**Kick-off: enclosed ball screw linear module**

Builders of small assembly machines keep asking us for a closed linear axis that they can bolt down and run. We will make 2,000 a year. It is a ball screw module: a servo motor moves a carriage along a closed body.

**What it must do**
- Carry the load between two fixed stations 400 mm apart, on a level bed.
- Move 35 kg, its centre up to 50 mm to either side of the carriage's centreline, with no play across the travel.
- Reach 450 mm/s and push with 300 N continuously at the carriage.
- If power fails at full speed and full load, stop at either end without metal striking metal.
- Signal home, and overtravel at both ends.

**What it must fit**
- Bay: 730 mm long, 190 mm wide, 85 mm high above the bed.
- Mass: 9 kg at most with the motor.
- Bed: twelve tapped M5 holes, two rows 68 mm apart, pitch 100 mm, screwed from above.
- Tooling plate on the carriage: four M6 screws, 75 mm along the travel by 65 mm across, with two 5 mm dowels midway, 65 mm apart.
- Motor, already chosen by the customers: 200 W, 0.64 N m at 3,000 rpm, three times that torque briefly. Body 60 mm square and 77 mm long, pilot 50 mm, four M5 on a 70 mm circle, keyed shaft 14 x 30 mm.

**Surroundings**
- Dry workshop air with dust and small swarf. Screw and guide stay covered along the whole travel, and no rotating part is exposed.
- Greasing from one point, with the tooling plate on.

We mill, turn, grind and assemble in house. Suppliers cover castings, forgings, extrusions, mouldings, sheet metal, springs, gears, heat treatment, coatings and catalogue parts.

---

**What the load and the motor leave us**

The payload weighs 35 x 9.81 = 343 N. At 50 mm off centre it adds a rolling moment of 17 N m, so the guide must hold the carriage down as well as up.

The motor fixes the screw's lead. With 10 mm, 3,000 rpm gives 500 mm/s, and the thrust is 2π x 0.64 x 0.85 / 0.010 = 342 N, taking 0.85 as the efficiency. A 5 mm lead stops at 250 mm/s, and a 20 mm lead pushes with only 171 N. So the lead is 10 mm and the motor drives the screw 1:1. That leaves 42 N for drag in guide and seal. At peak torque the thrust is about 1,025 N.

**Fitting 400 mm of travel into 730 mm**

The body's length adds up from the slider (94), stroke (400), overrun (2 x 10), nut flange (10), the bosses of the end blocks (2 x 10) and the bumpers (17 + 29): 590 mm.

A motor in line with the screw is the simplest drive. The bearing locknut ends 22.7 mm outside the body. Add a 15 mm journal, the 30 mm motor shaft, the 77 mm motor and the 14.5 mm far block, and the module is 749 mm long. Only the bumpers could give up that length, and they need it.

So the motor lies beside the body and drives through a belt, which makes 663.5 mm. Above the 62.5 mm body it would stand 122.5 mm high. The shafts are 85 mm apart: two 20-tooth pulleys of 5 mm pitch take a stock belt of 2 x 85 + 100 = 270 mm. The pull at rated torque is 0.64 / 0.0159 = 40 N. This spacing leaves 15 mm between drive block and motor, where the belt cover's screws are reached from behind. At 75 mm the gap would be 5 mm, too narrow for a 7 mm screw head.

**A guide that holds in every direction**

Plain slideways at a friction of 0.2 would take 69 N even with the load centred, more than the 42 N to spare. A bought miniature rail of size 12 fits under the screw, but its ball rows are about 12 mm apart, so the rolling moment puts 1,430 N on each row.

Two rows built into the body walls are 48 mm apart, which cuts that to 358 N. With the weight shared, one row carries 530 N down and the other 186 N up. Each row runs in gothic grooves of R2.12 that touch the 4 mm balls at 45 degrees above and below. The balls are graded 0.004 mm larger than the space, which takes out the play. Preload is estimated at 45 N a contact. The worst row puts 530 / 18 = 29 N on each fully loaded ball, which moves its contacts by about 21 N, so they should stay loaded under the weight while cool. Warmed by 20 °C, the aluminium outgrows the steel by 0.014 mm across the 59 mm between the raceways' backs, which frees 0.005 mm at each ball: more than the preload. Larger balls must be worked out for the workshop's temperatures, which the buyers must give. Acceleration also pitches and turns the carriage, and may unload the balls near the slider's ends.

**Light body, hard tracks**

The body is about 960 cm³: 2.6 kg in aluminium, 7.5 kg in steel. Steel would bring the module to nearly 13 kg. So the base is extruded 6063, and two raceways of 100Cr6 are bonded into milled seats. Their grooves are ground in place, on the finished foot.

The slider is 16MnCr5, investment cast because it combines a nut bore, side walls and stepped shelves. It is milled where it fits, case hardened on the ball tracks and ground. Glass-filled nylon caps turn the balls round at each end.

**Thrust path**

A bought 16 x 10 screw with a flanged nut runs in a matched pair of 7001 bearings in the drive block. The pair stands 0.6 mm proud, so the retainer clamps its outer rings. The screw's axis lies above the block's four M4 screws, so peak thrust also tips the block about its lower edge. The upper two screws carry 1,025 x 40.5 x 29.5 / (2 x (29.5² + 7²)) = 670 N each. The far bearing slides in its bore as the screw warms and grows. The screw's critical speed is estimated near 7,000 rpm.

Two dowels place each block on the guide's axis. The blocks stand 0.5 mm clear of the bed, so only the base seats on it.

**Keeping swarf out without losing stroke**

Bellows that fold to a sixth need 80 mm at each end. Even using the bumpers' 46 mm, the module would reach about 777 mm.

A fixed steel strip takes no length. It is 50 x 0.1 mm hard 301 stainless, held on the base by magnet strips and clamped at its ends. The carriage lifts it 8.5 mm over two acetal shoes, and runners in the end covers lay it down again. At R80 it bends with 190,000 x 0.1 / 160 = 119 MPa, and where it bends more tightly with an estimated 155 MPa. The load passes it through the slider's side walls to six pads, which stand 1 mm above the top cover.

**Ends of travel**

A flag on the slider passes through three slot photo sensors. The limits trip 3.2 mm and 3.7 mm past the stroke, and the polyurethane bumpers meet 10 mm past it. Before hard parts meet, 8.3 mm of squeeze is free at the motor end and 10.3 mm at the far end.

**Making 2,000 a year**

- Base and top cover are extrusions with open sections, which need no hollow die. They are sawn and milled.
- Blocks and motor plate are milled from plate, with cutter radii in the inside corners.
- Caps, guides, shoes and end covers are moulded, with draft and no undercuts.
- The belt cover is die cast, with draft and bosses joined to its wall.
- Sensor brackets come from a progressive die; flag and strip clamps are laser cut.
- Retainer and spacer are turned; bumpers are cut from tube.
- Motor, screw, bearings, pulleys, belt, balls, sensors and magnets are bought.

**Putting it together**

1. Bond in the raceways and grind their grooves. Fit magnets and slot nuts.
2. Load the slider with balls against a dummy track, add screw, nut and end covers, and pass it all into the base.
3. Fit the drive block, bearing pair, retainer and locknut, then the far bearing and end block.
4. Thread and clamp the strip. Fit sensors, flag and top cover.
5. Fit motor plate, motor and pulleys. Walk the belt on to the flangeless screw pulley, tension it with the plate's 1.5 mm each way, and close the cover.

**Check against the brief**

- Stroke 400 mm: met, with 10 mm more before each bumper.
- Speed: met, 500 mm/s against 450.
- Thrust 300 N: 342 N calculated before drag; to be tested.
- 35 kg at 50 mm off centre, no play: not shown. Contacts stay loaded under the weight by estimate, but warmth or hard acceleration may open them; the preload must be settled for both, then tested.
- Power failure: not shown. 40 kg at 500 mm/s is estimated to squeeze the bumpers 7.6 mm of 8.3 and 8.8 mm of 10.3, a small margin. But the payload and the turning screw, which acts like 9 kg, already make 44 kg, without carriage, pulleys and rotor. Longer bumpers must be designed for all of it, then tested.
- Home and overtravel signals: met.
- Size: met, 663.5 x 170 x 76.5 mm in 730 x 190 x 85, without cable plugs, which must fit the 20 mm left in width.
- Mass: met, about 8.0 kg of 9.
- Bed, tooling plate and motor: met, with M5 at 68 x 100 mm; M6 at 75 x 65 mm and dowels 65 mm apart; pilot 50 mm and M5 on 70 mm.
- Covered screw and guide: strip and carriage cover the body at every position, but for gaps of 1 mm under the carriage's sides and about 3 mm over the strip where it enters the carriage; sealing against swarf is to be tested.
- No exposed rotation: met by strip and belt cover.
- One grease point: met, a nipple in the slider's side feeds nut and ball returns.

Weak spots that stay open:

- The bumpers won't stop a motor that drives on at peak torque, so at the limits the drive must cut all torque towards them, but keep its braking.
- From 450 mm/s, stopping between limit and bumper needs about 16 m/s², or 560 N for the payload alone. That is above rated thrust, so a fast overrun may reach the bumper. A longer overrun or braking at peak torque must be worked out.
- The slider has no ball retainer, so it must leave the base on a dummy track.
- Two bed screws lie under sensor brackets, which must slide aside. Low screw heads are needed there, as 5 mm heads would just touch the tips of the sensors' screws.
- Over 20 °C, base and raceway grow apart by about 0.14 mm in length, which the toughened epoxy must take; the shear at its ends is still to be calculated.

design.py (build123d, millimetres) builds the pieces and their assembly, and ends with product, the parts list, where each made piece names the folder of its shop programs. Its other words: bodies: what moves as one, the first standing still; joins: how the copies of a body hold; joints: a tree, each at 0 in the pose drawn; stops: copies that meet at the end of a range; couples: gears, screws, belts and cables; order: each copy with the way it comes from, and how far; show: about six seconds of the product at work; stands: false if it is held, hung or bolted down; mounted: what a wall, door or bench holds; bends: pressed aside as the other moves; part_of: the larger machine; in_place: wound, tied or threaded where it sits; carries: the load of its use; yearly: how many are made in a year; spec: the ratings, loads, sizes and flows of such a product. Part 1 of 2:

FILE: design.py
"""Enclosed ball screw linear module, size 80, stroke 400, with a folded 200 W servo motor."""
from math import cos, pi, radians, sin, tan

from build123d import *


# Axis: x runs from the drive end of the base
STROKE, OVERRUN, HOME = 400, 10, 94
AXIS_Z, SCREW_D, LEAD = 41, 16, 10
PITCH = {3: 0.5, 4: 0.7, 5: 0.8, 6: 1}
CLEAR = {3: 3.4, 4: 4.5, 5: 5.5}
SINK_D = 6.72  # countersink for ISO 10642 M3
END_THREAD, CLAMP_THREAD, RETAINER_THREAD, PLATE_THREAD, BOX_THREAD = 10, 8, 8, 8.7, 12  # depths tapped
NUT_THREAD, CAP_THREAD, EAR_THREAD, FLAG_THREAD, PORT_THREAD, PLUG_THREAD = 12, 6, 4.5, 5, 9, 4

# Base
LENGTH, FOOT_Y, WAIST_Y, TOP_Y, LEDGE_Z, BAND_Z, TOP_Z = 590, 41, 27.5, 28.5, 36, 52.5, 62.5
FLUTE_Z = (9.5, 22.5)
EDGE_BREAK = 0.4  # along the foot, and on the four corners that stand proud of the blocks
INNER_Y, FLOOR_Z, MOUTH_Y, HAUNCH_Z = 24.5, 7, 18.5, (48, 59)
SLOT_Z, SLOT_MOUTH, SLOT_ROOM, SLOT_LIP, SLOT_DEPTH = 57.5, 3.5, 5.8, 1.5, 5  # takes ISO 4032 M3 nuts
MAGNET_Y, MAGNET_W, MAGNET_H = 21.25, 2.5, 1.5
FOOT_HOLES = [(25 + 100 * i, s * 34) for i in range(6) for s in (-1, 1)]  # M5; low heads (DIN 7984) pass under the brackets
END_HOLES = [(s * 34.5, z) for s in (-1, 1) for z in (7.5, 30)]
PIN_HOLES = [(s * 28.5, 24.5) for s in (-1, 1)]  # ISO 2338 dowels put both blocks on the axis of the guide
PIN_D, PIN_L, PIN_DEPTH, PIN_TIGHT, PIN_SLIP = 4, 16, 10, 3.98, 4.01

# Guide: two ball circuits
BALL_D, BALLS, RACE_Y, RACE_Z, TURN_R = 4, 54, 24, 14.5, 6
GROOVE_R, CONTACT, PRELOAD, RETURN_D = 2.12, 45, 0.004, 4.4  # gothic arch; the balls are graded oversize by the preload
RUN_IN = [(0, 0.2), (2, 0.02), (8, 0)]  # entry ramp and crown of a groove: distance from its end, extra depth
TURN_Y, RETURN_Y = RACE_Y - TURN_R, RACE_Y - 2 * TURN_R
RAIL_W, RAIL_H, BOND_LINE = 5, 9, 0.05  # the bar is lower than its seat by a bond line on each flank
RAIL_L = LENGTH - 2  # sawn, and longer once hardened, it still ends short of both blocks
RELIEF_Y, RELIEF_H, LIP_Y, LIP_H, LIP_L = 27.5, 1.8, 27.1, 1.4, 8.5  # the caps' lips run in a relief under the balls
CAP_H, CAP_T, CAP_R, GUIDE_R, GUIDE_H = 12, 3, 10.5, 3.8, 7.2
CAP_LEAN, GATE_R, GATE_ROOM = 4, 2, 0.7  # the mould shuts on the cap's leaning sides; room for the vestige of a gate
CAP_HOLES = [(s * 3.5, RACE_Z) for s in (-1, 1)]
CAP_PEGS, CAP_PEG_D, CAP_PEG_DEPTH = [(s * 7.5, RACE_Z + 3.5) for s in (-1, 1)], 2.5, 4

# Carriage
SLIDER_L, CARRIAGE_Y, TABLE_Y, TABLE_Z, WALL_Z, COVER_Z, PAD_Z = 94, 40, 38.5, 63.5, 73, 75.5, 76.5
FACE_X, ROOT_R = SLIDER_L / 2, 1
COVER_X = FACE_X - 0.2
BODY_Y, BODY_Z, NECK_Y, NECK_Z = INNER_Y - 1, FLOOR_Z + 1, MOUTH_Y - 1, HAUNCH_Z[0] - 0.5
PAD_L, PAD_W, PAD_R, PAD_PITCH, PAD_Y, PAD_GAP = 16, 12, 1, 37.5, 32.5, 0.25
CHANNEL_Y, BRIDGE_X, BRIDGE_Z, SHELF_X, SHELF_Z, SHELF_R = PAD_Y - PAD_W / 2, 16, 70, 34, 66, 3.5
LOAD_HOLES = [(i * PAD_PITCH, s * PAD_Y) for i in (-1, 1) for s in (-1, 1)]
DOWEL_HOLES, DOWEL_D, DOWEL_DEPTH = [(0, s * PAD_Y) for s in (-1, 1)], 5, 5
COVER_HOLES = [(x / 2, y) for x, y in LOAD_HOLES]
NOTCH_X, NOTCH_Z, NOTCH_R = (-16.5, 9), 71, 3
NOSE_L, NOSE_TAPER, NOSE_SLOPE, NOSE_Z, NOSE_R, NOSE_WALL = 20.5, 15, 9, 71, 5, 2
EAR_X, EAR_L, EAR_W, EAR_T, EAR_R = 44.5, 6, 9, 2.5, 1.3
PORT_X, PORT_Z, PORT_D, PORT_DEPTH, DUCT_D = -13, 67.5, 6, 3.5, 2.5
CROSS_DUCT, GALLERY_D, GALLERY_W, FEED_D = TABLE_Y - RETURN_Y + 2, 31, 4, 3
FLAG_W, FLAG_T, FLAG_R, FLAG_Z, FLAG_HOLES = 15, 1.5, 1.5, (53.5, 70), [(s * 4, 67) for s in (-1, 1)]

# Sealing strip
STRIP_W, STRIP_T, RAMP_X, RAMP_R, RAMP_ANGLE, CREST_Z = 50, 0.1, 64, 80, 13, 71
SHOE_X, SHOE_L, SHOE_W, SHOE_PEGS, SHOE_PEG_D, SHOE_PEG_DEPTH = 20.5, 8, 46, [(0, -12), (0, 12)], 3, 5
RUNNERS, RUNNER_PITCH, RUNNER_X, RUNNER_T, RUNNER_Z = 5, 8, (7, 19), 1.2, TOP_Z + STRIP_T + 0.1
STRIP_ENDS, STRIP_TAKE_UP = (0.2 - HOME, LENGTH - 0.2 - HOME), 3
CLAMP_L, CLAMP_R, CLAMP_HOLES, CLAMP_T = 10, 2, [(0, -15), (0, 15)], 1
CLAMP_X = (CLAMP_L / 2, LENGTH - CLAMP_L / 2)
CLAMP_SCREWS = [(x, y) for x in CLAMP_X for _, y in CLAMP_HOLES]

# Blocks
DRIVE_T, DRIVE_Y, DRIVE_TOP_Y, DRIVE_Z, END_T, END_Y = 12.5, 40, 31.5, 71, 14.5, 40.5
BLOCK_Z = 0.5  # the blocks stand clear of the machine face: only the foot of the base seats on it
BLOCK_GRIP, BLOCK_BORE, ENTRY_L, ENTRY_H = 8, 8, 6.5, 6
CORNER_R = 1.6  # inside corners of the blocks
BOSS_L, BOSS_Y, BOSS_Z, BOSS_R, LEAD_IN = CLAMP_L, MOUTH_Y - 0.5, 23, 0.5, 0.6
# Bumpers of 90 Shore A; the far one's bore passes over the floating bearing
DRIVE_BUMPER_D, DRIVE_SEAT, END_BUMPER_D, END_SEAT, BUMPER_WALL = 28, 3.5, 32, 7, 4
LIP_SQUEEZE, SEAT_SQUEEZE, BUMPER_GROOVE = 1, 0.3, 2

# Screw and bearings
NUT_D, NUT_L, NUT_FLANGE_D, NUT_FLATS, NUT_FLANGE, NUT_CIRCLE = 28, 47, 48, 40, 10, 38  # ball nut 16
FIXED_BORE, FIXED_D, FIXED_W = 12, 28, 8  # bearing 7001
FLOAT_BORE, FLOAT_D, FLOAT_W, FLOAT_DEPTH = 10, 22, 6, 21  # bearing 6900, on an m5 journal
RETAINER_D, RETAINER_BORE, RETAINER_T, RETAINER_CIRCLE = 42, 23.5, 4, 35
SPACER_D, SPACER_BORE, SPACER_L, LOCKNUT_L, NUT_SEAT = 17, FIXED_BORE + 0.1, 2, 7.6, NUT_L + 1
FIXED_SEAT = 2 * FIXED_W - 0.6  # the back-to-back pair stands proud, so the retainer clamps its outer rings (screws 0.5 Nm)
SHOULDER_X = FIXED_SEAT - DRIVE_T
PAIR_X = SHOULDER_X - 2 * FIXED_W
THREAD_X = (SHOULDER_X + 3, LENGTH - 2)
DRIVE_BUMPER_L = HOME - OVERRUN - FACE_X - NUT_FLANGE - BOSS_L + DRIVE_SEAT
END_BUMPER_L = LENGTH - HOME - STROKE - OVERRUN - FACE_X - BOSS_L + END_SEAT

# Belt drive
PLATE_T, BOX_H, BOX_END, BOX_DEPTH, BOX_CHAMFER, BOX_WALL = 10, 62, 30.5, 36.5, 2, 2.5
MOTOR_Y, MOTOR_W, MOTOR_L, MOTOR_FLANGE = 85, 60, 77, 6.5
PILOT_D, MOTOR_CIRCLE, MOTOR_SHAFT, MOTOR_SHAFT_L = 50, 70, 14, 30  # servo 60
PLATE_X, BOX_W = -DRIVE_T - PLATE_T, MOTOR_Y + 2 * BOX_END
TAKE_UP, PLATE_GRIP, PLATE_BORE, WASHER_T = 3, 3.5, 10.5, 1  # the plate slides on the block to tension the belt
PLATE_HOLES = [(s * 22, AXIS_Z + t * 21) for s in (-1, 1) for t in (-1, 1)]
BOX_HOLES, BOX_GRIP, BOX_BOSS = [(48, AXIS_Z + t * 25.5) for t in (-1, 1)], 5.5, 8
TEETH, BELT_PITCH, BELT_W, TOOTH_DEPTH, TOOTH_R, TIP_R = 20, 5, 15, 2.1, 1.6, 0.48  # 5M pulleys
PULLEY_D, PULLEY_X, MOTOR_PULLEY_X, SCREW_SHAFT = TEETH * BELT_PITCH / pi - 1.14, -23.5, -16.5, 10
PULLEY_L, HUB_L, FLANGE_D, FLANGE_T, HUB_D = 27.5, 8, 36, 1.5, {MOTOR_SHAFT: 30, SCREW_SHAFT: 25}
BELT_X = MOTOR_PULLEY_X - (HUB_L + PULLEY_L) / 2
KEYS, KEY_L = {MOTOR_SHAFT: (5, 3, 2.3), SCREW_SHAFT: (3, 1.8, 1.4)}, 25  # DIN 6885: width, depth in shaft, in hub
MOTOR_KEY_X, SCREW_KEY_X, SET_L = MOTOR_PULLEY_X - 0.5 - KEY_L / 2, PULLEY_X - 1.5 - KEY_L / 2, 6

# Sensors
BRACKET_L, BRACKET_T, BRACKET_Y, BRACKET_Z, BRACKET_TOP, BEND_R, COLLAR_H = 52.5, 1.5, 46.5, 44, 60.5, 1.5, 1.3
BRACKET_SCREWS, BRACKET_TAPS = (3.5, BRACKET_L - 3.5), (4, 23.5, BRACKET_L - 3.5)
BRACKETS_X = (HOME - BRACKET_L, HOME, HOME + STROKE)
SENSOR_Y, SENSOR_HOLES, SENSOR_TAB = -TABLE_Y - FLAG_T / 2, [(0, -3.5), (0, 3.5)], 3
BRACKET_HOLES = [(x, SENSOR_Y + y) for x in BRACKET_TAPS for _, y in SENSOR_HOLES]

UP = (Align.CENTER, Align.CENTER, Align.MIN)
DOWN = (Align.CENTER, Align.CENTER, Align.MAX)
PLUS_X, MINUS_X, MINUS_Y, MINUS_Z = Rot(0, 90, 0), Rot(0, -90, 0), Rot(90, 0, 0), Rot(180, 0, 0)


def mirrored(half):
    """A whole section from its +y half."""
    return half + [(-y, *rest) for y, *rest in reversed(half)]


def square(circle, y=0):
    """Four holes at 45 degrees on a circle about a shaft."""
    a = circle / 2 * sin(pi / 4)
    return [(y + s * a, AXIS_Z + t * a) for s in (-1, 1) for t in (-1, 1)]


def on_x(x, points, way):
    return [Pos(x, y, z) * way for y, z in points]


def on_y(y, points):
    return [Pos(x, y, z) * MINUS_Y for x, z in points]


def on_z(z, points, way=Rot()):
    return [Pos(x, y, z) * way for x, y in points]


def drill(places, d, depth):
    with Locations(*places):
        Cylinder(d / 2, depth, align=DOWN, mode=Mode.SUBTRACT)


def tap(places, d, depth):
    drill(places, d, depth)
    drill(places, d - PITCH[d], depth + 3 * PITCH[d])


def countersink(places, depth):
    with Locations(*places):
        CounterSinkHole(CLEAR[3] / 2, SINK_D / 2, depth, 90)


def lead_in(places, d):
    with Locations(*places):
        Cone(d / 2, d / 2 + LEAD_IN, LEAD_IN, align=DOWN, mode=Mode.SUBTRACT)


AXIS = [(0, AXIS_Z)]
NUT_HOLES, RETAINER_HOLES, MOTOR_HOLES = square(NUT_CIRCLE), square(RETAINER_CIRCLE), square(MOTOR_CIRCLE, MOTOR_Y)
RETURNS = [(s * RETURN_Y, RACE_Z) for s in (-1, 1)]
DUCTS = [(PORT_X, y) for y, z in RETURNS]
EAR_HOLES = [(i * EAR_X, s * PAD_Y) for i in (-1, 1) for s in (-1, 1)]
SHOE_HOLES = [(i * SHOE_X, y) for i in (-1, 1) for x, y in SHOE_PEGS]
DRIVE_OUTLINE = mirrored([(DRIVE_Y, BLOCK_Z), (DRIVE_Y, LEDGE_Z - 1), (DRIVE_Y - 1, LEDGE_Z), (DRIVE_TOP_Y, LEDGE_Z),
                          (DRIVE_TOP_Y, DRIVE_Z - 1.5), (DRIVE_TOP_Y - 1.5, DRIVE_Z)])
END_OUTLINE = mirrored([(END_Y, BLOCK_Z), (END_Y, LEDGE_Z - 1), (END_Y - 1, LEDGE_Z), (WAIST_Y + 2, LEDGE_Z), (WAIST_Y, LEDGE_Z + 2),
                        (WAIST_Y, BAND_Z - 1), (TOP_Y, BAND_Z), (TOP_Y, TOP_Z - 0.5), (TOP_Y - 0.5, TOP_Z)])


def base_section(stock=0):
    with BuildSketch() as section:
        Polygon(*mirrored([
            (FOOT_Y - EDGE_BREAK - stock, -stock), (FOOT_Y, EDGE_BREAK),
            (FOOT_Y, FLUTE_Z[0]), (FOOT_Y - 1, FLUTE_Z[0]), (FOOT_Y - 1, FLUTE_Z[1]), (FOOT_Y, FLUTE_Z[1]),
            (FOOT_Y, LEDGE_Z - 1.5), (FOOT_Y - 1.5, LEDGE_Z), (WAIST_Y, LEDGE_Z), (WAIST_Y, BAND_Z), (TOP_Y, BAND_Z),
            (TOP_Y, TOP_Z - 0.5), (TOP_Y - 0.5, TOP_Z), (MOUTH_Y, TOP_Z), (MOUTH_Y, HAUNCH_Z[1]), (INNER_Y, HAUNCH_Z[0]),
            (INNER_Y, FLOOR_Z)]), align=None)
        with Locations((TOP_Y - (SLOT_LIP + SLOT_DEPTH) / 2, SLOT_Z)):
            Rectangle(SLOT_DEPTH - SLOT_LIP, SLOT_ROOM, mode=Mode.SUBTRACT)
        with Locations((TOP_Y, SLOT_Z)):
            Rectangle(2 * SLOT_LIP, SLOT_MOUTH, mode=Mode.SUBTRACT)
        with Locations((MAGNET_Y, TOP_Z)):
            Rectangle(MAGNET_W + 0.2, 2 * MAGNET_H, mode=Mode.SUBTRACT)
        fillet([v for v in section.vertices() if 0 < v.X < FOOT_Y - 2 and v.Y < TOP_Z - MAGNET_H], 0.4)
        with Locations((INNER_Y, RACE_Z)):  # raceway seat, milled on all three faces
            Rectangle(2 * (RAIL_W - stock), RAIL_H - 2 * stock, mode=Mode.SUBTRACT)
        split(bisect_by=Plane.YZ)
        mirror(about=Plane.YZ)
    return section.sketch


def make_base():
    with BuildPart() as base:
        with BuildSketch(Plane.YZ):
            add(base_section())
        extrude(amount=LENGTH)
        with BuildSketch() as plan:
            Rectangle(LENGTH, 2 * FOOT_Y, align=(Align.MIN, Align.CENTER))
            chamfer(plan.vertices(), EDGE_BREAK)
        extrude(amount=TOP_Z, mode=Mode.INTERSECT)
        drill(on_z(LEDGE_Z, FOOT_HOLES), CLEAR[5], LEDGE_Z)
        tap(on_x(0, END_HOLES, MINUS_X) + on_x(LENGTH, END_HOLES, PLUS_X), 4, END_THREAD)
        drill(on_x(0, PIN_HOLES, MINUS_X) + on_x(LENGTH, PIN_HOLES, PLUS_X), PIN_TIGHT, PIN_DEPTH)
    return base.part


def arch(extra=0):
    """The gothic section round a ball: four arcs, each struck from beyond its centre, touch it at the contact angle."""
    beyond = GROOVE_R - (BALL_D - PRELOAD) / 2
    with BuildSketch() as section:
        Circle(BALL_D)
        for angle in CONTACT, 180 - CONTACT, 180 + CONTACT, -CONTACT:
            with PolarLocations(beyond, 1, angle):
                Circle(GROOVE_R + extra, mode=Mode.INTERSECT)
    return section.sketch


def ball_track(length):
    """The room for a row of balls along x, eased at both ends."""
    with BuildPart() as track:
        for distance, extra in RUN_IN:
            with BuildSketch(Plane.YZ.offset(length / 2 - distance)):
                add(arch(extra))
        loft(ruled=True)
        with BuildSketch(Plane.YZ):
            add(arch())
        extrude(amount=length / 2 - RUN_IN[-1][0])
        mirror(about=Plane.YZ)
    return track.part


def raceway_section(stock=0):
    groove = arch(-stock)
    with BuildSketch() as section:
        with Locations((INNER_Y, 0)):
            Rectangle(RAIL_W + stock, RAIL_H - 2 * BOND_LINE + 2 * stock, align=(Align.MIN, Align.CENTER))
        fillet(section.vertices().group_by(Axis.X)[-1], LEAD_IN + stock)
        with Locations((RACE_Y, 0)):
            add(groove, mode=Mode.SUBTRACT)
            RectangleRounded(2 * (RELIEF_Y - RACE_Y), RELIEF_H, 0.5, mode=Mode.SUBTRACT)
    return section.sketch


def make_raceway():
    with BuildPart() as raceway:
        with BuildSketch(Plane.YZ):
            add(raceway_section())
        extrude(amount=RAIL_L / 2, both=True)
        with Locations((0, RACE_Y, 0)):
            add(ball_track(RAIL_L), mode=Mode.SUBTRACT)
    return raceway.part


def slider_casting(stock=0):
    with BuildPart() as body:
        with BuildSketch(Plane.YZ) as section:
            Polygon(*mirrored([(BODY_Y, BODY_Z), (BODY_Y, NECK_Z), (NECK_Y, NECK_Z), (NECK_Y, TABLE_Z), (TABLE_Y + stock, TABLE_Z),
                               (TABLE_Y + stock, PAD_Z + stock), (CHANNEL_Y, PAD_Z + stock), (CHANNEL_Y, BRIDGE_Z)]), align=None)
            fillet([v for v in section.vertices() if abs(v.X) == NECK_Y or v.Y == BRIDGE_Z], ROOT_R)
        extrude(amount=FACE_X + stock, both=True)
        for x, z in (BRIDGE_X, SHELF_Z), (SHELF_X, TOP_Z):  # shelves for the shoes, and room for the strip's ramps
            with BuildPart(mode=Mode.SUBTRACT) as step:
                with BuildSketch(Plane.XY.offset(z)):
                    with Locations((-FACE_X, 0), (FACE_X, 0)):
                        RectangleRounded(2 * (FACE_X - x), 2 * CHANNEL_Y, SHELF_R)
                extrude(amount=WALL_Z - z)
                fillet(step.edges().group_by(Axis.Z)[0], ROOT_R / 2)
        mouth = on_x(-FACE_X - stock, AXIS, MINUS_X)
        drill(mouth, NUT_D - stock, NUT_SEAT)  # nut housing 16
        drill(mouth, SCREW_D + 4, SLIDER_L + 2 * stock)
        drill(on_x(-FACE_X - stock, [(0, AXIS_Z + NUT_D / 2)], MINUS_X), FEED_D, NUT_SEAT + stock)  # leads grease to the nut's open tail
    return body.part


def make_slider():
    with BuildPart() as slider:
        add(slider_casting())
        lead_in(on_x(-FACE_X, AXIS, MINUS_X), NUT_D)
        with Locations((0, -RACE_Y, RACE_Z), (0, RACE_Y, RACE_Z)):  # ball grooves
            add(ball_track(SLIDER_L), mode=Mode.SUBTRACT)
        with BuildSketch(Plane.XY.offset(WALL_Z)):  # six pads stand above the side walls
            Rectangle(SLIDER_L, 2 * TABLE_Y)
            with Locations(*LOAD_HOLES, *DOWEL_HOLES):
                RectangleRounded(PAD_L, PAD_W, PAD_R, mode=Mode.SUBTRACT)
        extrude(amount=PAD_Z - WALL_Z, mode=Mode.SUBTRACT)
        with BuildSketch(Plane.YZ.offset(-FACE_X), Plane.YZ.offset(FACE_X)):  # pockets for the end covers' ears
            with Locations((-PAD_Y, TABLE_Z), (PAD_Y, TABLE_Z)):
                RectangleRounded(EAR_W, 2 * EAR_T, EAR_R)
        extrude(amount=EAR_L, both=True, mode=Mode.SUBTRACT)
        drill(on_z(PAD_Z, LOAD_HOLES), 6, PAD_Z - TABLE_Z)  # M6
        drill(on_z(PAD_Z, DOWEL_HOLES), DOWEL_D, DOWEL_DEPTH)  # ISO 2338 dowels
        drill(on_z(WALL_Z, COVER_HOLES), 3, WALL_Z - TABLE_Z)
        drill(on_z(SHELF_Z, SHOE_HOLES), SHOE_PEG_D, SHOE_PEG_DEPTH)
        tap(on_z(TABLE_Z + EAR_T, EAR_HOLES, MINUS_Z), 3, EAR_THREAD)
        tap(on_y(-TABLE_Y, FLAG_HOLES), 3, FLAG_THREAD)
        tap(on_x(-FACE_X, NUT_HOLES, MINUS_X), 5, NUT_THREAD)
        drill(on_x(-FACE_X, RETURNS, MINUS_X), RETURN_D, SLIDER_L)
        for x, way in (-FACE_X, MINUS_X), (FACE_X, PLUS_X):
            tap(on_x(x, CAP_HOLES, way), 3, CAP_THREAD)
            drill(on_x(x, CAP_PEGS, way), CAP_PEG_D, CAP_PEG_DEPTH)
        port = on_y(-TABLE_Y, [(PORT_X, PORT_Z)])  # grease goes round the nut in a gallery and down to both returns
        drill(on_x(PORT_X + GALLERY_W / 2, AXIS, PLUS_X), GALLERY_D, GALLERY_W)
        drill(port, PORT_D, PORT_DEPTH)
        tap(port, 4, PORT_THREAD)
        drill(port, DUCT_D, CROSS_DUCT)
        ducts = on_z(BODY_Z, DUCTS, MINUS_Z)
        drill(ducts[:1], DUCT_D, PORT_Z - BODY_Z)
        drill(ducts[1:], DUCT_D, AXIS_Z - BODY_Z)
        drill(ducts, 3, PLUG_THREAD)
    return slider.part


def ball_turns():
    """The room in a return cap: two half turns and the seats of their guides."""
    r = RETURN_D / 2
    with BuildPart() as turn:
        with BuildSketch(Plane.XZ):
            Polygon((0, -r - 0.15), (TURN_R, -r), (TURN_R, r), (0, r + 0.15), align=None)
            with Locations((TURN_R, 0)):
                Circle(r)
        revolve(axis=Axis.Z)
        Cylinder(GUIDE_R + 0.05, GUIDE_H + 0.2)
        Cylinder(GATE_R, GUIDE_H + 2 * GATE_ROOM)  # pockets take the guide's gate, either way up
        split(bisect_by=Plane.YZ)
    with BuildPart() as turns:
        with Locations((0, TURN_Y, RACE_Z)):
            add(turn)
        mirror(about=Plane.XZ)
    return turns.part


def cap_outline():
    with BuildPart() as outline:
        with BuildSketch(Plane.YZ):
            with Locations((0, RACE_Z)):
                Rectangle(2 * BODY_Y, CAP_H)
        extrude(amount=CAP_R + 1, taper=1)
        with BuildSketch(Plane.XY.offset(RACE_Z)):
            Trapezoid(2 * BODY_Y, CAP_R + 1, 90 - CAP_LEAN, rotation=-90, align=(Align.CENTER, Align.MIN))
        extrude(amount=CAP_H, both=True, mode=Mode.INTERSECT)
    return outline.part


def make_return_cap():
    with BuildPart() as cap:
        with BuildSketch(Plane.XY.offset(RACE_Z)):
            Rectangle(2 * CAP_T, 2 * BODY_Y)
            with Locations((0, -TURN_Y), (0, TURN_Y)):
                Circle(CAP_R)
        extrude(amount=CAP_H / 2, both=True)
        add(cap_outline(), mode=Mode.INTERSECT)
        with BuildSketch(Plane.YZ):  # the lips start under the balls and carry the turn's outer wall on to its tangent
            with Locations((0, RACE_Z)):
                Rectangle(2 * LIP_Y, LIP_H)
            Rectangle(2 * TURN_Y, 2 * AXIS_Z, mode=Mode.SUBTRACT)
        extrude(amount=LIP_L, taper=0.6)
        add(ball_turns(), mode=Mode.SUBTRACT)
        with Locations(*on_x(0, CAP_PEGS, MINUS_X)):
            Cylinder(CAP_PEG_D / 2 - 0.05, 3, align=UP)
        drill(on_x(CAP_T, CAP_HOLES, PLUS_X), CLEAR[3], CAP_T)
    return cap.part


def make_return_guide():
    with BuildPart() as guide:
        Cylinder(GUIDE_R, GUIDE_H)
        with BuildSketch(Plane.YZ):
            Rectangle(3 * GUIDE_R, GUIDE_H)
        extrude(amount=GUIDE_R + 1, taper=1, mode=Mode.INTERSECT)
    return guide.part


def ball_place(i, side):
    """Ball i of a circuit: out along the raceway, round the far cap, back through the slider, round the near cap."""
    lap = SLIDER_L + pi * TURN_R
    half, s = divmod((i + 0.5) * 2 * lap / BALLS, lap)
    turned = max(s - SLIDER_L, 0) / TURN_R
    way = 1 - 2 * half
    return way * (min(s, SLIDER_L) - FACE_X + TURN_R * sin(turned)), side * (TURN_Y + way * TURN_R * cos(turned)), RACE_Z


def top_cover_section():
    with BuildSketch() as section:
        Polygon(*mirrored([(CARRIAGE_Y - 0.6, COVER_Z), (CARRIAGE_Y, COVER_Z - 0.6), (CARRIAGE_Y, TABLE_Z),
                           (TABLE_Y + PAD_GAP, TABLE_Z), (TABLE_Y + PAD_GAP, WALL_Z)])[::-1], align=None)
    return section.sketch


def make_top_cover():
    with BuildPart() as cover:
        with BuildSketch(Plane.YZ):
            add(top_cover_section())
        extrude(amount=COVER_X, both=True)
        chamfer(cover.edges().filter_by(Axis.Y).group_by(Axis.Z)[-1], 0.5)
        with BuildSketch(Plane.XY.offset(WALL_Z)):
            with Locations(*LOAD_HOLES, *DOWEL_HOLES):
                RectangleRounded(PAD_L + 2 * PAD_GAP, PAD_W + 2 * PAD_GAP, PAD_R + PAD_GAP)
        extrude(amount=COVER_Z - WALL_Z, mode=Mode.SUBTRACT)
        with BuildSketch(Plane.XZ.offset(TABLE_Y)):  # clears the flag and the grease port
            with Locations((sum(NOTCH_X) / 2, TABLE_Z)):
                RectangleRounded(NOTCH_X[1] - NOTCH_X[0], 2 * (NOTCH_Z - TABLE_Z), NOTCH_R)
        extrude(amount=CARRIAGE_Y - TABLE_Y, mode=Mode.SUBTRACT)
        countersink(on_z(COVER_Z, COVER_HOLES), COVER_Z - WALL_Z)
    return cover.part


def roof(inset):
    slope = radians(NOSE_SLOPE)
    return Plane((NOSE_L, 0, NOSE_Z - inset), z_dir=(sin(slope), 0, cos(slope)))


def nose(inset):
    """The end cover's outside (inset 0) or its hollow."""
    tip = CARRIAGE_Y - NOSE_L * tan(radians(NOSE_TAPER))
    with BuildPart() as body:
        with BuildSketch(Plane.XY.offset(TABLE_Z)) as plan:
            Polygon((0, -CARRIAGE_Y), (NOSE_L, -tip), (NOSE_L, tip), (0, CARRIAGE_Y), align=None)
            fillet(plan.vertices().group_by(Axis.X)[-1], NOSE_R)
            offset(amount=-inset)
        extrude(amount=COVER_Z - TABLE_Z, taper=0.75)  # draft
        split(bisect_by=roof(inset), keep=Keep.BOTTOM)
        rim = body.faces().sort_by(Axis.Z)[-1].edges().sort_by(Axis.X)
        if inset:
            fillet(rim, 0.6)
        else:
            chamfer(rim[1:], 0.5)
    return body.part


def strip_room():
    """The strip's way through an end cover: a low arch in front and a high one against the slider."""
    with BuildPart() as room:
        for x, height in (NOSE_L, 2), (0, BRIDGE_Z - TABLE_Z):
            with BuildSketch(Plane.YZ.offset(x)):
                with Locations((0, TABLE_Z)):
                    Trapezoid(2 * CHANNEL_Y + 1, height, 50 if x else 80, align=(Align.CENTER, Align.MIN))
            extrude(amount=NOSE_WALL + 0.3, both=True)
    return room.part


def make_end_cover():
    with BuildPart() as cover:
        add(nose(0))
        add(nose(NOSE_WALL), mode=Mode.SUBTRACT)
        add(strip_room(), mode=Mode.SUBTRACT)
        with BuildPart():  # curved runners lay the strip down between the lips of the base
            with BuildSketch(Plane.XY.offset(RUNNER_Z)):
                with Locations((sum(RUNNER_X) / 2, 0)), GridLocations(0, RUNNER_PITCH, 1, RUNNERS):
                    Rectangle(RUNNER_X[1] - RUNNER_X[0], RUNNER_T)
            extrude(amount=COVER_Z - RUNNER_Z, taper=-0.75)
            split(bisect_by=roof(NOSE_WALL / 2), keep=Keep.BOTTOM)
            with BuildSketch(Plane.XZ) as sole:
                with Locations((RAMP_X - FACE_X, RUNNER_Z + RAMP_R)):
                    Circle(RAMP_R)
                with Locations((RUNNER_X[1], RUNNER_Z)):
                    Rectangle(2 * NOSE_L, 2 * NOSE_L, align=(Align.MAX, Align.CENTER), mode=Mode.INTERSECT)
                fillet(sole.vertices().sort_by(Axis.Y)[0], 2)
            extrude(amount=CHANNEL_Y, both=True, mode=Mode.INTERSECT)
        with BuildSketch(Plane.YZ.offset(1)) as ears:
            with Locations((-PAD_Y, TABLE_Z), (PAD_Y, TABLE_Z)):
                Rectangle(EAR_W - 0.4, EAR_T, align=(Align.CENTER, Align.MIN))
            fillet(ears.vertices().group_by(Axis.Y)[-1], EAR_R)
        extrude(amount=GATE_ROOM - EAR_L - 1)  # short of their pockets' ends, as one carries the gate
        drill(on_z(TABLE_Z, [(EAR_X - FACE_X, y) for x, y in DOWEL_HOLES], MINUS_Z), 3.2, EAR_T)
    return cover.part


def strip_path(start, end):
    """Corners of the strip's underside about the carriage's middle."""
    foot = RAMP_X - RAMP_R * tan(radians(RAMP_ANGLE / 2))
    crest = foot - (CREST_Z - TOP_Z) / tan(radians(RAMP_ANGLE))
    return [(start, TOP_Z), (-foot, TOP_Z), (-crest, CREST_Z), (crest, CREST_Z), (foot, TOP_Z), (end, TOP_Z)]


def make_strip():
    with BuildPart() as strip:
        with BuildSketch(Plane.XZ):
            with BuildLine():
                FilletPolyline(*strip_path(*STRIP_ENDS), radius=RAMP_R)
                offset(amount=STRIP_T, side=Side.LEFT, kind=Kind.INTERSECTION)
            make_face()
        extrude(amount=STRIP_W / 2, both=True)
        with BuildSketch(Plane.XY.offset(TOP_Z)):  # slots take up its length: it is smoothed down, not stretched
            with Locations(*[(x - HOME, y) for x, y in CLAMP_SCREWS]):
                SlotCenterToCenter(STRIP_TAKE_UP, CLEAR[3])
        extrude(amount=1, both=True, mode=Mode.SUBTRACT)
    return strip.part


def make_strip_shoe():
    with BuildPart() as shoe:
        with BuildSketch(Plane.XY.offset(SHELF_Z)):
            RectangleRounded(SHOE_L, SHOE_W, 2)
        extrude(amount=CREST_Z - SHELF_Z, taper=1)
        with BuildSketch(Plane.XZ):
            with BuildLine():
                under = FilletPolyline(*[(x - SHOE_X, z) for x, z in strip_path(-HOME, HOME)[1:5]], radius=RAMP_R)
                Line(under @ 1, under @ 0)
            make_face()
        extrude(amount=SHOE_W, both=True, mode=Mode.INTERSECT)
        with BuildPart(mode=Mode.SUBTRACT) as hollow:
            with BuildSketch(Plane.XY.offset(SHELF_Z)):
                RectangleRounded(SHOE_L - 3.4, SHOE_W - 4, 1)
            extrude(amount=2, taper=1)
            fillet(hollow.edges().group_by(Axis.Z)[-1], 0.5)
        with Locations(*on_z(SHELF_Z + 2, SHOE_PEGS)):  # loose pegs: strip and top cover keep the shoe in
            Cylinder(SHOE_PEG_D / 2 - 0.1, 6, align=DOWN)
        chamfer(shoe.edges().group_by(Axis.Z)[0], 0.3)
    return shoe.part


def make_strip_clamp():
    with BuildPart() as clamp:
        with BuildSketch():
            RectangleRounded(CLAMP_L, STRIP_W, CLAMP_R)
        extrude(amount=CLAMP_T)
        drill(on_z(CLAMP_T, CLAMP_HOLES), CLEAR[3], CLAMP_T)
    return clamp.part


def boss(bumper, seat):
    """Reaches into the base: it carries the bumper and the strip clamp's threads.."""
    with BuildPart() as body:
        with BuildSketch(Plane.YZ):
            with Locations((0, (BOSS_Z + TOP_Z) / 2)):
                RectangleRounded(2 * BOSS_Y, TOP_Z - BOSS_Z, BOSS_R)
        extrude(amount=BOSS_L)
        drill(on_x(BOSS_L, AXIS, PLUS_X), bumper - LIP_SQUEEZE, seat)  # the bumper swells again behind this lip
        lead_in(on_x(BOSS_L, AXIS, PLUS_X), bumper - LIP_SQUEEZE)
        drill(on_x(BOSS_L - seat + BUMPER_GROOVE, AXIS, PLUS_X), bumper - SEAT_SQUEEZE, BUMPER_GROOVE)
        tap(on_z(TOP_Z, [(CLAMP_L / 2, y) for x, y in CLAMP_HOLES]), 3, CLAMP_THREAD)
    return body.part


def make_drive_block():
    with BuildPart() as block:
        with BuildSketch(Plane.YZ) as outline:
            Polygon(*DRIVE_OUTLINE, align=None)
            fillet([v for v in outline.vertices() if (abs(v.X), v.Y) == (DRIVE_TOP_Y, LEDGE_Z)], CORNER_R)
        extrude(amount=-DRIVE_T)
        chamfer(block.edges().group_by(Axis.X)[0], 0.5)
        add(boss(DRIVE_BUMPER_D, DRIVE_SEAT))
        drill(on_x(-DRIVE_T, AXIS, MINUS_X), FIXED_D, FIXED_SEAT)  # housing seat 7001
        lead_in(on_x(-DRIVE_T, AXIS, MINUS_X), FIXED_D)
        drill(on_x(-DRIVE_T, PIN_HOLES, MINUS_X), PIN_SLIP, DRIVE_T)
        drill(on_x(-DRIVE_T, AXIS, MINUS_X), RETAINER_BORE, DRIVE_T + BOSS_L)
        drill(on_x(-DRIVE_T, END_HOLES, MINUS_X), CLEAR[4], DRIVE_T)
        drill(on_x(-DRIVE_T, END_HOLES, MINUS_X), BLOCK_BORE, DRIVE_T - BLOCK_GRIP)
        tap(on_x(-DRIVE_T, RETAINER_HOLES, MINUS_X), 3, RETAINER_THREAD)
        tap(on_x(-DRIVE_T, PLATE_HOLES, MINUS_X), 5, PLATE_THREAD)
    return block.part


def make_end_block():
    with BuildPart() as block:
        with BuildSketch(Plane.YZ) as outline:
            Polygon(*END_OUTLINE, align=None)
            fillet([v for v in outline.vertices() if abs(v.X) in (WAIST_Y, WAIST_Y + 2)], CORNER_R)
        extrude(amount=-END_T)
        add(boss(END_BUMPER_D, END_SEAT))
        drill(on_x(BOSS_L, AXIS, PLUS_X), FLOAT_D, FLOAT_DEPTH)  # housing seat 6900
        lead_in(on_x(BOSS_L - END_SEAT, AXIS, PLUS_X), FLOAT_D)
        drill(on_x(0, PIN_HOLES, PLUS_X), PIN_SLIP, PIN_L - PIN_DEPTH + 1)
        drill(on_x(-END_T, END_HOLES, MINUS_X), CLEAR[4], END_T)
        drill(on_x(-END_T, END_HOLES, MINUS_X), BLOCK_BORE, END_T - BLOCK_GRIP)
        with BuildSketch(Plane.XZ.offset(-TOP_Y), Plane.XZ.offset(TOP_Y)):  # nuts enter the side slots here
            with Locations((0, SLOT_Z)):
                RectangleRounded(2 * ENTRY_L, ENTRY_H, CORNER_R)
        extrude(amount=SLOT_DEPTH, both=True, mode=Mode.SUBTRACT)
    return block.part


def make_ring(d, bore, length):
    with BuildPart() as ring:
        Cylinder(d / 2, length, align=UP)
        Hole(bore / 2)
    return ring.part


def make_drive_bumper():
    return make_ring(DRIVE_BUMPER_D, DRIVE_BUMPER_D - 2 * BUMPER_WALL, DRIVE_BUMPER_L)


def make_end_bumper():
    return make_ring(END_BUMPER_D, END_BUMPER_D - 2 * BUMPER_WALL, END_BUMPER_L)


def make_spacer():
    return make_ring(SPACER_D, SPACER_BORE, SPACER_L)


def make_retainer():
    with BuildPart() as retainer:
        add(make_ring(RETAINER_D, RETAINER_BORE, RETAINER_T))
        with PolarLocations(RETAINER_CIRCLE / 2, 4, 45):
            Hole(CLEAR[3] / 2)
    return retainer.part


def make_motor_plate():
    with BuildPart() as plate:
        with BuildSketch(Plane.YZ) as outline:
            with Locations((MOTOR_Y / 2, AXIS_Z)):
                Rectangle(BOX_W, BOX_H)
            chamfer(outline.vertices(), BOX_CHAMFER)
            with Locations(*AXIS):
                SlotCenterToCenter(TAKE_UP, RETAINER_D + 1, mode=Mode.SUBTRACT)
            with Locations(*PLATE_HOLES):
                SlotCenterToCenter(TAKE_UP, CLEAR[5], mode=Mode.SUBTRACT)
        extrude(amount=PLATE_T)
        with BuildSketch(Plane.YZ):
            with Locations(*PLATE_HOLES):
                SlotCenterToCenter(TAKE_UP, PLATE_BORE)
        extrude(amount=PLATE_T - PLATE_GRIP, mode=Mode.SUBTRACT)
        drill(on_x(PLATE_T, [(MOTOR_Y, AXIS_Z)], PLUS_X), PILOT_D, PLATE_T)  # servo 60 input
        drill(on_x(PLATE_T, MOTOR_HOLES, PLUS_X), 5, PLATE_T)
        drill(on_x(PLATE_T, BOX_HOLES, PLUS_X), CLEAR[4], PLATE_T)
        drill(on_x(PLATE_T, BOX_HOLES, PLUS_X), BLOCK_BORE, PLATE_T - BOX_GRIP)
    return plate.part


def belt_cover_casting():
    rim = Plane.YZ.shift_origin((0, MOTOR_Y / 2, AXIS_Z))
    with BuildPart() as cover:
        with BuildSketch(rim):
            Rectangle(BOX_W, BOX_H)
        extrude(amount=-BOX_DEPTH, taper=0.8)  # draft
        chamfer([e for e in cover.edges() if e.center().X < -1], BOX_CHAMFER)
        with BuildPart(mode=Mode.SUBTRACT) as hollow:
            with BuildSketch(Plane.YZ) as room:
                with Locations((MOTOR_Y / 2, AXIS_Z)):
                    Rectangle(BOX_W - 2 * BOX_WALL, BOX_H - 2 * BOX_WALL)
                for y, z in BOX_HOLES:
                    with Locations((y, z + (3 if z > AXIS_Z else -3))):
                        SlotCenterToCenter(6, BOX_BOSS, rotation=90, mode=Mode.SUBTRACT)
                fillet([v for v in room.vertices() if abs(v.X - BOX_HOLES[0][0]) < BOX_BOSS and abs(v.Y - AXIS_Z) > 28], 2.5)
                fillet([v for v in room.vertices() if abs(v.X - MOTOR_Y / 2) > MOTOR_Y / 2], 4)
            extrude(amount=BOX_WALL - BOX_DEPTH, taper=1.2)
            fillet(hollow.edges().group_by(Axis.X)[0], 1.5)
    return cover.part


def make_belt_cover():
    with BuildPart() as cover:
        add(belt_cover_casting())
        tap(on_x(0, BOX_HOLES, PLUS_X), 4, BOX_THREAD)
    return cover.part


def make_sensor_bracket():
    with BuildPart() as bracket:
        with BuildSketch(Plane.YZ) as section:
            Polygon((-BRACKET_Y, BRACKET_Z - BRACKET_T), (-TOP_Y, BRACKET_Z - BRACKET_T), (-TOP_Y, BRACKET_TOP), (-TOP_Y - BRACKET_T, BRACKET_TOP),
                    (-TOP_Y - BRACKET_T, BRACKET_Z), (-BRACKET_Y, BRACKET_Z), align=None)
            fillet(section.vertices().sort_by_distance((-TOP_Y, 0))[0], BEND_R + BRACKET_T)
            fillet(section.vertices().sort_by_distance((-TOP_Y - BRACKET_T, BRACKET_Z))[0], BEND_R)
        extrude(amount=BRACKET_L)
        with Locations(*on_z(BRACKET_Z, BRACKET_HOLES)):  # collars for the threads
            Cylinder((3 + BRACKET_T) / 2, BRACKET_T + COLLAR_H, align=DOWN)
        drill(on_z(BRACKET_Z, BRACKET_HOLES), 3, BRACKET_T + COLLAR_H)
        drill(on_y(-TOP_Y - BRACKET_T, [(x, SLOT_Z) for x in BRACKET_SCREWS]), CLEAR[3], BRACKET_T)
    return bracket.part


def make_flag():
    with BuildPart() as flag:
        with BuildSketch():
            with Locations((0, sum(FLAG_Z) / 2)):
                RectangleRounded(FLAG_W, FLAG_Z[1] - FLAG_Z[0], FLAG_R)
        extrude(amount=FLAG_T)
        drill(on_z(FLAG_T, FLAG_HOLES), CLEAR[3], FLAG_T)
    return flag.part


# Bought parts

def keyseat(shaft, x):
    key, depth, _ = KEYS[shaft]
    with Locations(Pos(x, 0, shaft / 2 - depth)):
        add(make_key(shaft), mode=Mode.SUBTRACT)


def make_key(shaft):
    with BuildPart() as key:
        with BuildSketch():
            SlotOverall(KEY_L, KEYS[shaft][0])
        extrude(amount=KEYS[shaft][0])
    return key.part


def make_ball_screw():
    clip = LENGTH + FLOAT_W
    steps = [(PULLEY_X - PULLEY_L, PULLEY_X, SCREW_SHAFT - 0.02), (PULLEY_X, SHOULDER_X, FIXED_BORE), (SHOULDER_X, THREAD_X[0], 15),
             (*THREAD_X, SCREW_D), (THREAD_X[1], LENGTH, 13), (LENGTH, clip, FLOAT_BORE + 0.01), (clip, clip + 1.05, 8),
             (clip + 1.05, clip + 3, FLOAT_BORE)]
    with BuildPart() as track:
        with BuildSketch(Plane.XZ):
            with Locations((THREAD_X[0] + LEAD / 2, SCREW_D / 2 + 0.2)):
                Circle(1.65)
        sweep(path=Wire([Edge.make_helix(LEAD, LEAD, SCREW_D / 2)]).moved(Pos(THREAD_X[0] + LEAD / 2, 0, 0) * PLUS_X * Rot(0, 0, 180)), is_frenet=True)
    with BuildPart() as screw:
        for start, end, d in steps:
            with Locations(Pos(start, 0, 0) * PLUS_X):
                Cylinder(d / 2, end - start, align=UP)
        keyseat(SCREW_SHAFT, SCREW_KEY_X)
        with GridLocations(LEAD, 0, int((THREAD_X[1] - THREAD_X[0]) // LEAD) - 1, 1, align=(Align.MIN, Align.CENTER)):
            add(track, mode=Mode.SUBTRACT)
    return screw.part


def make_ball_nut():
    with BuildPart() as nut:
        with BuildSketch(Plane.YZ):
            Circle(NUT_FLANGE_D / 2)
            Rectangle(NUT_FLANGE_D, NUT_FLATS, mode=Mode.INTERSECT)
            with PolarLocations(0, 2), PolarLocations(NUT_CIRCLE / 2, 3, -45, 135):
                Circle(CLEAR[5] / 2, mode=Mode.SUBTRACT)
        extrude(amount=-NUT_FLANGE)
        with Locations(PLUS_X):
            Cylinder(NUT_D / 2 - 0.01, NUT_L, align=UP)
        drill([Pos(NUT_L, 0, 0) * PLUS_X], SCREW_D, NUT_L + NUT_FLANGE)
    return nut.part


def make_locknut():
    with BuildPart() as nut:
        add(make_ring(21, FIXED_BORE, LOCKNUT_L))
        with PolarLocations(10.5, 4):
            Box(3, 3, 2 * LOCKNUT_L, mode=Mode.SUBTRACT)
    return nut.part


def make_circlip():
    with BuildPart() as clip:
        add(make_ring(16, 8, 1))
        Box(8, 6.8, 2, align=(Align.MIN, Align.CENTER, Align.CENTER), mode=Mode.SUBTRACT)
    return clip.part


def make_pulley(bore, flanged):
    """Stock 5M pulley with a finished bore, a keyway and two set screw holes."""
    key, _, depth = KEYS[bore]
    root = PULLEY_D / 2 - TOOTH_DEPTH + TOOTH_R
    with BuildPart() as pulley:
        Cylinder(HUB_D[bore] / 2, HUB_L, align=UP)
        with BuildSketch(Plane.XY.offset(HUB_L)):  # drawn undersize and grown, which rounds the tips
            Circle(PULLEY_D / 2 - TIP_R)
            with PolarLocations(root + 1, TEETH):
                SlotCenterToCenter(2, 2 * (TOOTH_R + TIP_R), mode=Mode.SUBTRACT)
            offset(amount=TIP_R)
        extrude(amount=PULLEY_L - HUB_L)
        if flanged:
            with Locations((0, 0, HUB_L), (0, 0, PULLEY_L - FLANGE_T)):
                Cylinder(FLANGE_D / 2, FLANGE_T, align=UP)
        Hole(bore / 2)
        with Locations((bore / 2, 0, 0)):
            Box(2 * depth, key, 2 * PULLEY_L, mode=Mode.SUBTRACT)
        drill([set_place(angle, HUB_D[bore] / 2) for angle in (0, 90)], 4, HUB_D[bore] / 2)
    return pulley.part


def set_place(angle, radius):
    return Rot(0, 0, angle) * Pos(radius, 0, HUB_L / 2) * PLUS_X


def make_dowel():
    with BuildPart() as dowel:
        Cylinder(PIN_D / 2, PIN_L, align=UP)
        chamfer(dowel.edges().filter_by(GeomType.CIRCLE), 0.4)
    return dowel.part


def make_belt():
    tooth = PULLEY_D / 2 - TOOTH_DEPTH + TOOTH_R + 0.25
    with BuildPart() as belt:
        with BuildSketch(Plane.YZ):
            SlotCenterToCenter(MOTOR_Y, PULLEY_D + 3.4)
            SlotCenterToCenter(MOTOR_Y, PULLEY_D, mode=Mode.SUBTRACT)
            with GridLocations(BELT_PITCH, 2 * tooth, MOTOR_Y // BELT_PITCH + 1, 2):
                Circle(TOOTH_R - 0.1)
            for s in (-1, 1):
                with Locations((s * MOTOR_Y / 2, 0)), PolarLocations(tooth, TEETH // 2, -90 * s, 180):
                    Circle(TOOTH_R - 0.1)
        extrude(amount=BELT_W / 2, both=True)
    return belt.part


def make_motor():
    half, corner, flat, rear = MOTOR_W / 2, 19.7, 12.5, 57.5
    with BuildPart() as motor:
        with BuildSketch(Plane.YZ):
            RectangleRounded(MOTOR_W, MOTOR_W, 6)
            with PolarLocations(MOTOR_CIRCLE / 2, 4, 45):
                Circle(CLEAR[5] / 2, mode=Mode.SUBTRACT)
        extrude(amount=MOTOR_FLANGE)
        with BuildSketch(Plane.YZ.offset(MOTOR_FLANGE)):
            Rectangle(MOTOR_W, MOTOR_W)
            with GridLocations(MOTOR_W, MOTOR_W, 2, 2):
                RectangleRounded(2 * (half - corner), 2 * (half - corner), 5, mode=Mode.SUBTRACT)
        extrude(amount=rear - MOTOR_FLANGE)
        with BuildSketch(Plane.YZ.offset(rear)) as encoder:
            RectangleRounded(45.4, 45.4, 4)
            Rectangle(MOTOR_W, 2 * flat)
            Rectangle(2 * flat, MOTOR_W)
            fillet([v for v in encoder.vertices() if abs(abs(v.X) + abs(v.Y) - flat - 22.7) < 0.01], 3)
        extrude(amount=MOTOR_L - rear)
        for quarter in range(4):  # tie screws and their lugs
            with Locations(Rot(90 * quarter, 0, 0)):
                with Locations((rear - 2, (flat + corner) / 2, half - 3.6)):
                    Box(4, corner - flat, 7.4, mode=Mode.SUBTRACT)
                with Locations((rear + 2, (flat + corner) / 2, half - 3.8)):
                    Box(4, corner - flat, 7.6)
                with Locations(Pos(rear - 4, 16, 26.5) * PLUS_X, Pos(rear, -16, 26.5) * PLUS_X):
                    Cylinder(2.75, 3, align=UP)
        for x, z, length, height, proud, tilt in ((36.3, 5.7, 18.7, 28, 3, 0), (36.8, 5.7, 7.5, 15.4, 8.3, 0),
                                                  (MOTOR_L - 11.5, -4.2, 23, 16.4, 2, 0), (MOTOR_L - 11.5, -11, 14, 20, 7.5, -8)):
            with Locations(Pos(x, half, z) * Rot(0, tilt, 0)):  # power and encoder sockets
                Box(length, proud, height, align=(Align.CENTER, Align.MIN, Align.CENTER))
        with Locations(MINUS_X):
            Cylinder(PILOT_D / 2 - 0.01, 3, align=UP)
        drill([Pos(-3, 0, 0) * MINUS_X], MOTOR_SHAFT + 0.1, 23)
    return motor.part


def make_motor_shaft():
    with BuildPart() as shaft:
        with Locations(Pos(-MOTOR_SHAFT_L, 0, 0) * PLUS_X):
            Cylinder(MOTOR_SHAFT / 2 - 0.01, MOTOR_SHAFT_L + 19.9, align=UP)
        keyseat(MOTOR_SHAFT, MOTOR_KEY_X + DRIVE_T)
    return shaft.part

def make_sensor():
    with BuildPart() as sensor:
        with BuildSketch(Plane.XZ):
            Polygon((-3, 0), (18.3, 0), (18.3, 6.3), (10.7, 6.3), (10.7, 15.5), (3.7, 15.5), (3.7, SENSOR_TAB), (-3, SENSOR_TAB), align=None)
        extrude(amount=6.8, both=True)
        with Locations((7.2, 0, 6.3)):  # slot for the flag
            Box(8, 5, 10, align=UP, mode=Mode.SUBTRACT)
        drill(on_z(SENSOR_TAB, SENSOR_HOLES), 3.5, SENSOR_TAB)
        drill(on_z(6.3, [(13, 0)]), 3.5, 0.5)  # lamp window
        with Locations((21.4, 0, 3)), GridLocations(0, 2.54, 1, 4):  # connector pins
            Box(6.2, 1, 0.6)
    return sensor.part


def make_magnet():
    with BuildPart() as magnet:
        Box(LENGTH - 2, MAGNET_W, MAGNET_H, align=DOWN)
    return magnet.part


def make_ball():
    with BuildPart() as ball:
        Sphere(BALL_D / 2)
    return ball.part


def make_grease_nipple():
    with BuildPart() as nipple:
        Cylinder(2.75, 2.5, align=UP)
        Cylinder(2, 4, align=DOWN)
        with Locations((0, 0, 2.5)):
            CounterSinkHole(0.6, 2, 6.5, 120)
    return nipple.part


def make_screw(head, d, length):  # set with medium threadlocker
    """ISO 4762 cap, ISO 7380 button, ISO 10642 countersunk or ISO 4026 set screw."""
    top = {"cap": d, "button": 1.65}.get(head, 0)
    with BuildPart() as screw:
        Cylinder(d / 2, length, align=DOWN)
        chamfer(screw.edges().sort_by(Axis.Z)[0], 0.1 * d)
        if head == "cap":
            Cylinder(0.75 * d + 0.5, d, align=UP)
            chamfer(screw.edges().sort_by(Axis.Z)[-1], 0.1 * d)
        if head == "button":
            with BuildSketch(Plane.XZ):
                with BuildLine():
                    Polyline((1.3, top), (0, top), (0, 0), (2.85, 0), (2.85, 0.3))
                    RadiusArc((2.85, 0.3), (1.3, top), -3)
                make_face()
            revolve(axis=Axis.Z)
        if head == "countersunk":
            Cone(d / 2, SINK_D / 2, (SINK_D - d) / 2, align=DOWN)
        with BuildSketch(Plane.XY.offset(top)):
            RegularPolygon({"cap": 0.4 * d, "set": d / 4}.get(head, 1), 6, major_radius=False)
        extrude(amount=-0.4 * d, mode=Mode.SUBTRACT)
    return screw.part


def make_slot_nut():
    with BuildPart() as nut:
        with BuildSketch():
            RegularPolygon(2.75, 6, major_radius=False)
            Circle(1.5, mode=Mode.SUBTRACT)
        extrude(amount=2.4)
    return nut.part


CIRCUITS = [ball_place(i, side) for side in (-1, 1) for i in range(BALLS)]

if __name__ == "__main__":
    car, turn = Pos(HOME, 0, 0), Rot(0, 0, 180)
    ends = (car * turn * Pos(FACE_X, 0, 0), car * Pos(FACE_X, 0, 0))
    screw_axis, motor_axis = Pos(0, 0, AXIS_Z), Pos(0, MOTOR_Y, AXIS_Z)
    pulleys = [motor_axis * Pos(MOTOR_PULLEY_X, 0, 0) * MINUS_X, screw_axis * Pos(PULLEY_X - PULLEY_L, 0, 0) * PLUS_X * turn]
    key_z = [shaft / 2 - KEYS[shaft][1] for shaft in KEYS]
    set_screws = [p * set_place(angle, tip + SET_L) for p, z, d in zip(pulleys, key_z, KEYS)
                  for angle, tip in ((0, z + KEYS[d][0]), (90, d / 2 - 0.01))]
    sensors = [Pos(BRACKETS_X[0] + BRACKET_TAPS[2], SENSOR_Y, BRACKET_Z) * turn,
               *[Pos(x + BRACKET_TAPS[0], SENSOR_Y, BRACKET_Z) for x in BRACKETS_X[1:]]]
    slot = [(x + dx, SLOT_Z) for x in BRACKETS_X for dx in BRACKET_SCREWS]
    fixed = [screw_axis * Pos(SHOULDER_X - i * FIXED_W, 0, 0) * MINUS_X for i in (0, 1)]
    floating = screw_axis * Pos(LENGTH, 0, 0) * PLUS_X
    raceway, magnet, ball, cap, guide = make_raceway(), make_magnet(), make_ball(), make_return_cap(), make_return_guide()
    end_cover, shoe, clamp, dowel = make_end_cover(), make_strip_shoe(), make_strip_clamp(), make_dowel()
    bracket, sensor, slot_nut = make_sensor_bracket(), make_sensor(), make_slot_nut()
    inner, outer = make_ring(17.1, FIXED_BORE, FIXED_W), make_ring(FIXED_D, 17.3, FIXED_W)
    cap_3x8, cap_3x10, cap_4x16 = make_screw("cap", 3, 8), make_screw("cap", 3, 10), make_screw("cap", 4, 16)
    cap_5x12, cap_5x16, cap_5x20 = make_screw("cap", 5, 12), make_screw("cap", 5, 16), make_screw("cap", 5, 20)
    button_5, button_6, button_8 = make_screw("button", 3, 5), make_screw("button", 3, 6), make_screw("button", 3, 8)
    sunk_8, washer = make_screw("countersunk", 3, 8), make_ring(10, 5.3, WASHER_T)
    set_3, set_4 = make_screw("set", 3, 3), make_screw("set", 4, SET_L)
    assembly = Compound(children=[
        make_base(),  # Base-1
        *[Pos(LENGTH / 2, 0, RACE_Z) * way * raceway for way in (turn, Rot())],  # Raceway
        *[Pos(LENGTH / 2, s * MAGNET_Y, TOP_Z) * magnet for s in (-1, 1)],  # Magnet strip
        *[p * dowel for p in on_x(PIN_DEPTH, PIN_HOLES, MINUS_X) + on_x(LENGTH - PIN_DEPTH, PIN_HOLES, PLUS_X)],  # Dowel
        make_drive_block(),  # Drive block-1
        Pos(LENGTH, 0, 0) * turn * make_end_block(),  # End block-1
        *[p * cap_4x16 for p in on_x(-BLOCK_GRIP, END_HOLES, MINUS_X) + on_x(LENGTH + BLOCK_GRIP, END_HOLES, PLUS_X)],  # Block screw
        screw_axis * Pos(BOSS_L - DRIVE_SEAT, 0, 0) * PLUS_X * make_drive_bumper(),  # Drive bumper-1
        screw_axis * Pos(LENGTH - BOSS_L + END_SEAT, 0, 0) * MINUS_X * make_end_bumper(),  # End bumper-1
        car * make_slider(),  # Slider-1
        *[end * cap for end in ends],  # Return cap
        *[end * Pos(0, s * TURN_Y, RACE_Z) * guide for end in ends for s in (-1, 1)],  # Return guide
        *[end * p * cap_3x8 for end in ends for p in on_x(CAP_T, CAP_HOLES, PLUS_X)],  # Cap screw
        *[car * Pos(*p) * ball for p in CIRCUITS],  # Ball
        car * on_y(PORT_DEPTH - TABLE_Y, [(PORT_X, PORT_Z)])[0] * make_grease_nipple(),  # Grease nipple-1
        *[car * p * set_3 for p in on_z(BODY_Z, DUCTS, MINUS_Z)],  # Duct plug
        *[car * way * Pos(SHOE_X, 0, 0) * shoe for way in (turn, Rot())],  # Strip shoe
        *[end * end_cover for end in ends],  # End cover
        *[car * p * button_6 for p in on_z(TABLE_Z, EAR_HOLES, MINUS_Z)],  # Ear screw
        car * make_top_cover(),  # Top cover-1
        *[car * p * sunk_8 for p in on_z(COVER_Z, COVER_HOLES)],  # Top screw
        car * Pos(0, -TABLE_Y, 0) * MINUS_Y * make_flag(),  # Flag-1
        *[car * p * button_5 for p in on_y(-TABLE_Y - FLAG_T, FLAG_HOLES)],  # Flag screw
        screw_axis * make_ball_screw(),  # Ball screw-1
        car * Pos(-FACE_X, 0, AXIS_Z) * make_ball_nut(),  # Ball nut-1
        *[car * p * cap_5x20 for p in on_x(-FACE_X - NUT_FLANGE, NUT_HOLES, MINUS_X)],  # Nut screw
        *[p * inner for p in fixed],  # Fixed bearing inner
        *[p * outer for p in fixed],  # Fixed bearing outer
        screw_axis * Pos(PAIR_X, 0, 0) * MINUS_X * make_retainer(),  # Retainer-1
        *[p * cap_3x10 for p in on_x(PAIR_X - RETAINER_T, RETAINER_HOLES, MINUS_X)],  # Retainer screw
        screw_axis * Pos(PAIR_X, 0, 0) * MINUS_X * make_spacer(),  # Spacer-1
        screw_axis * Pos(PAIR_X - SPACER_L, 0, 0) * MINUS_X * make_locknut(),  # Locknut-1
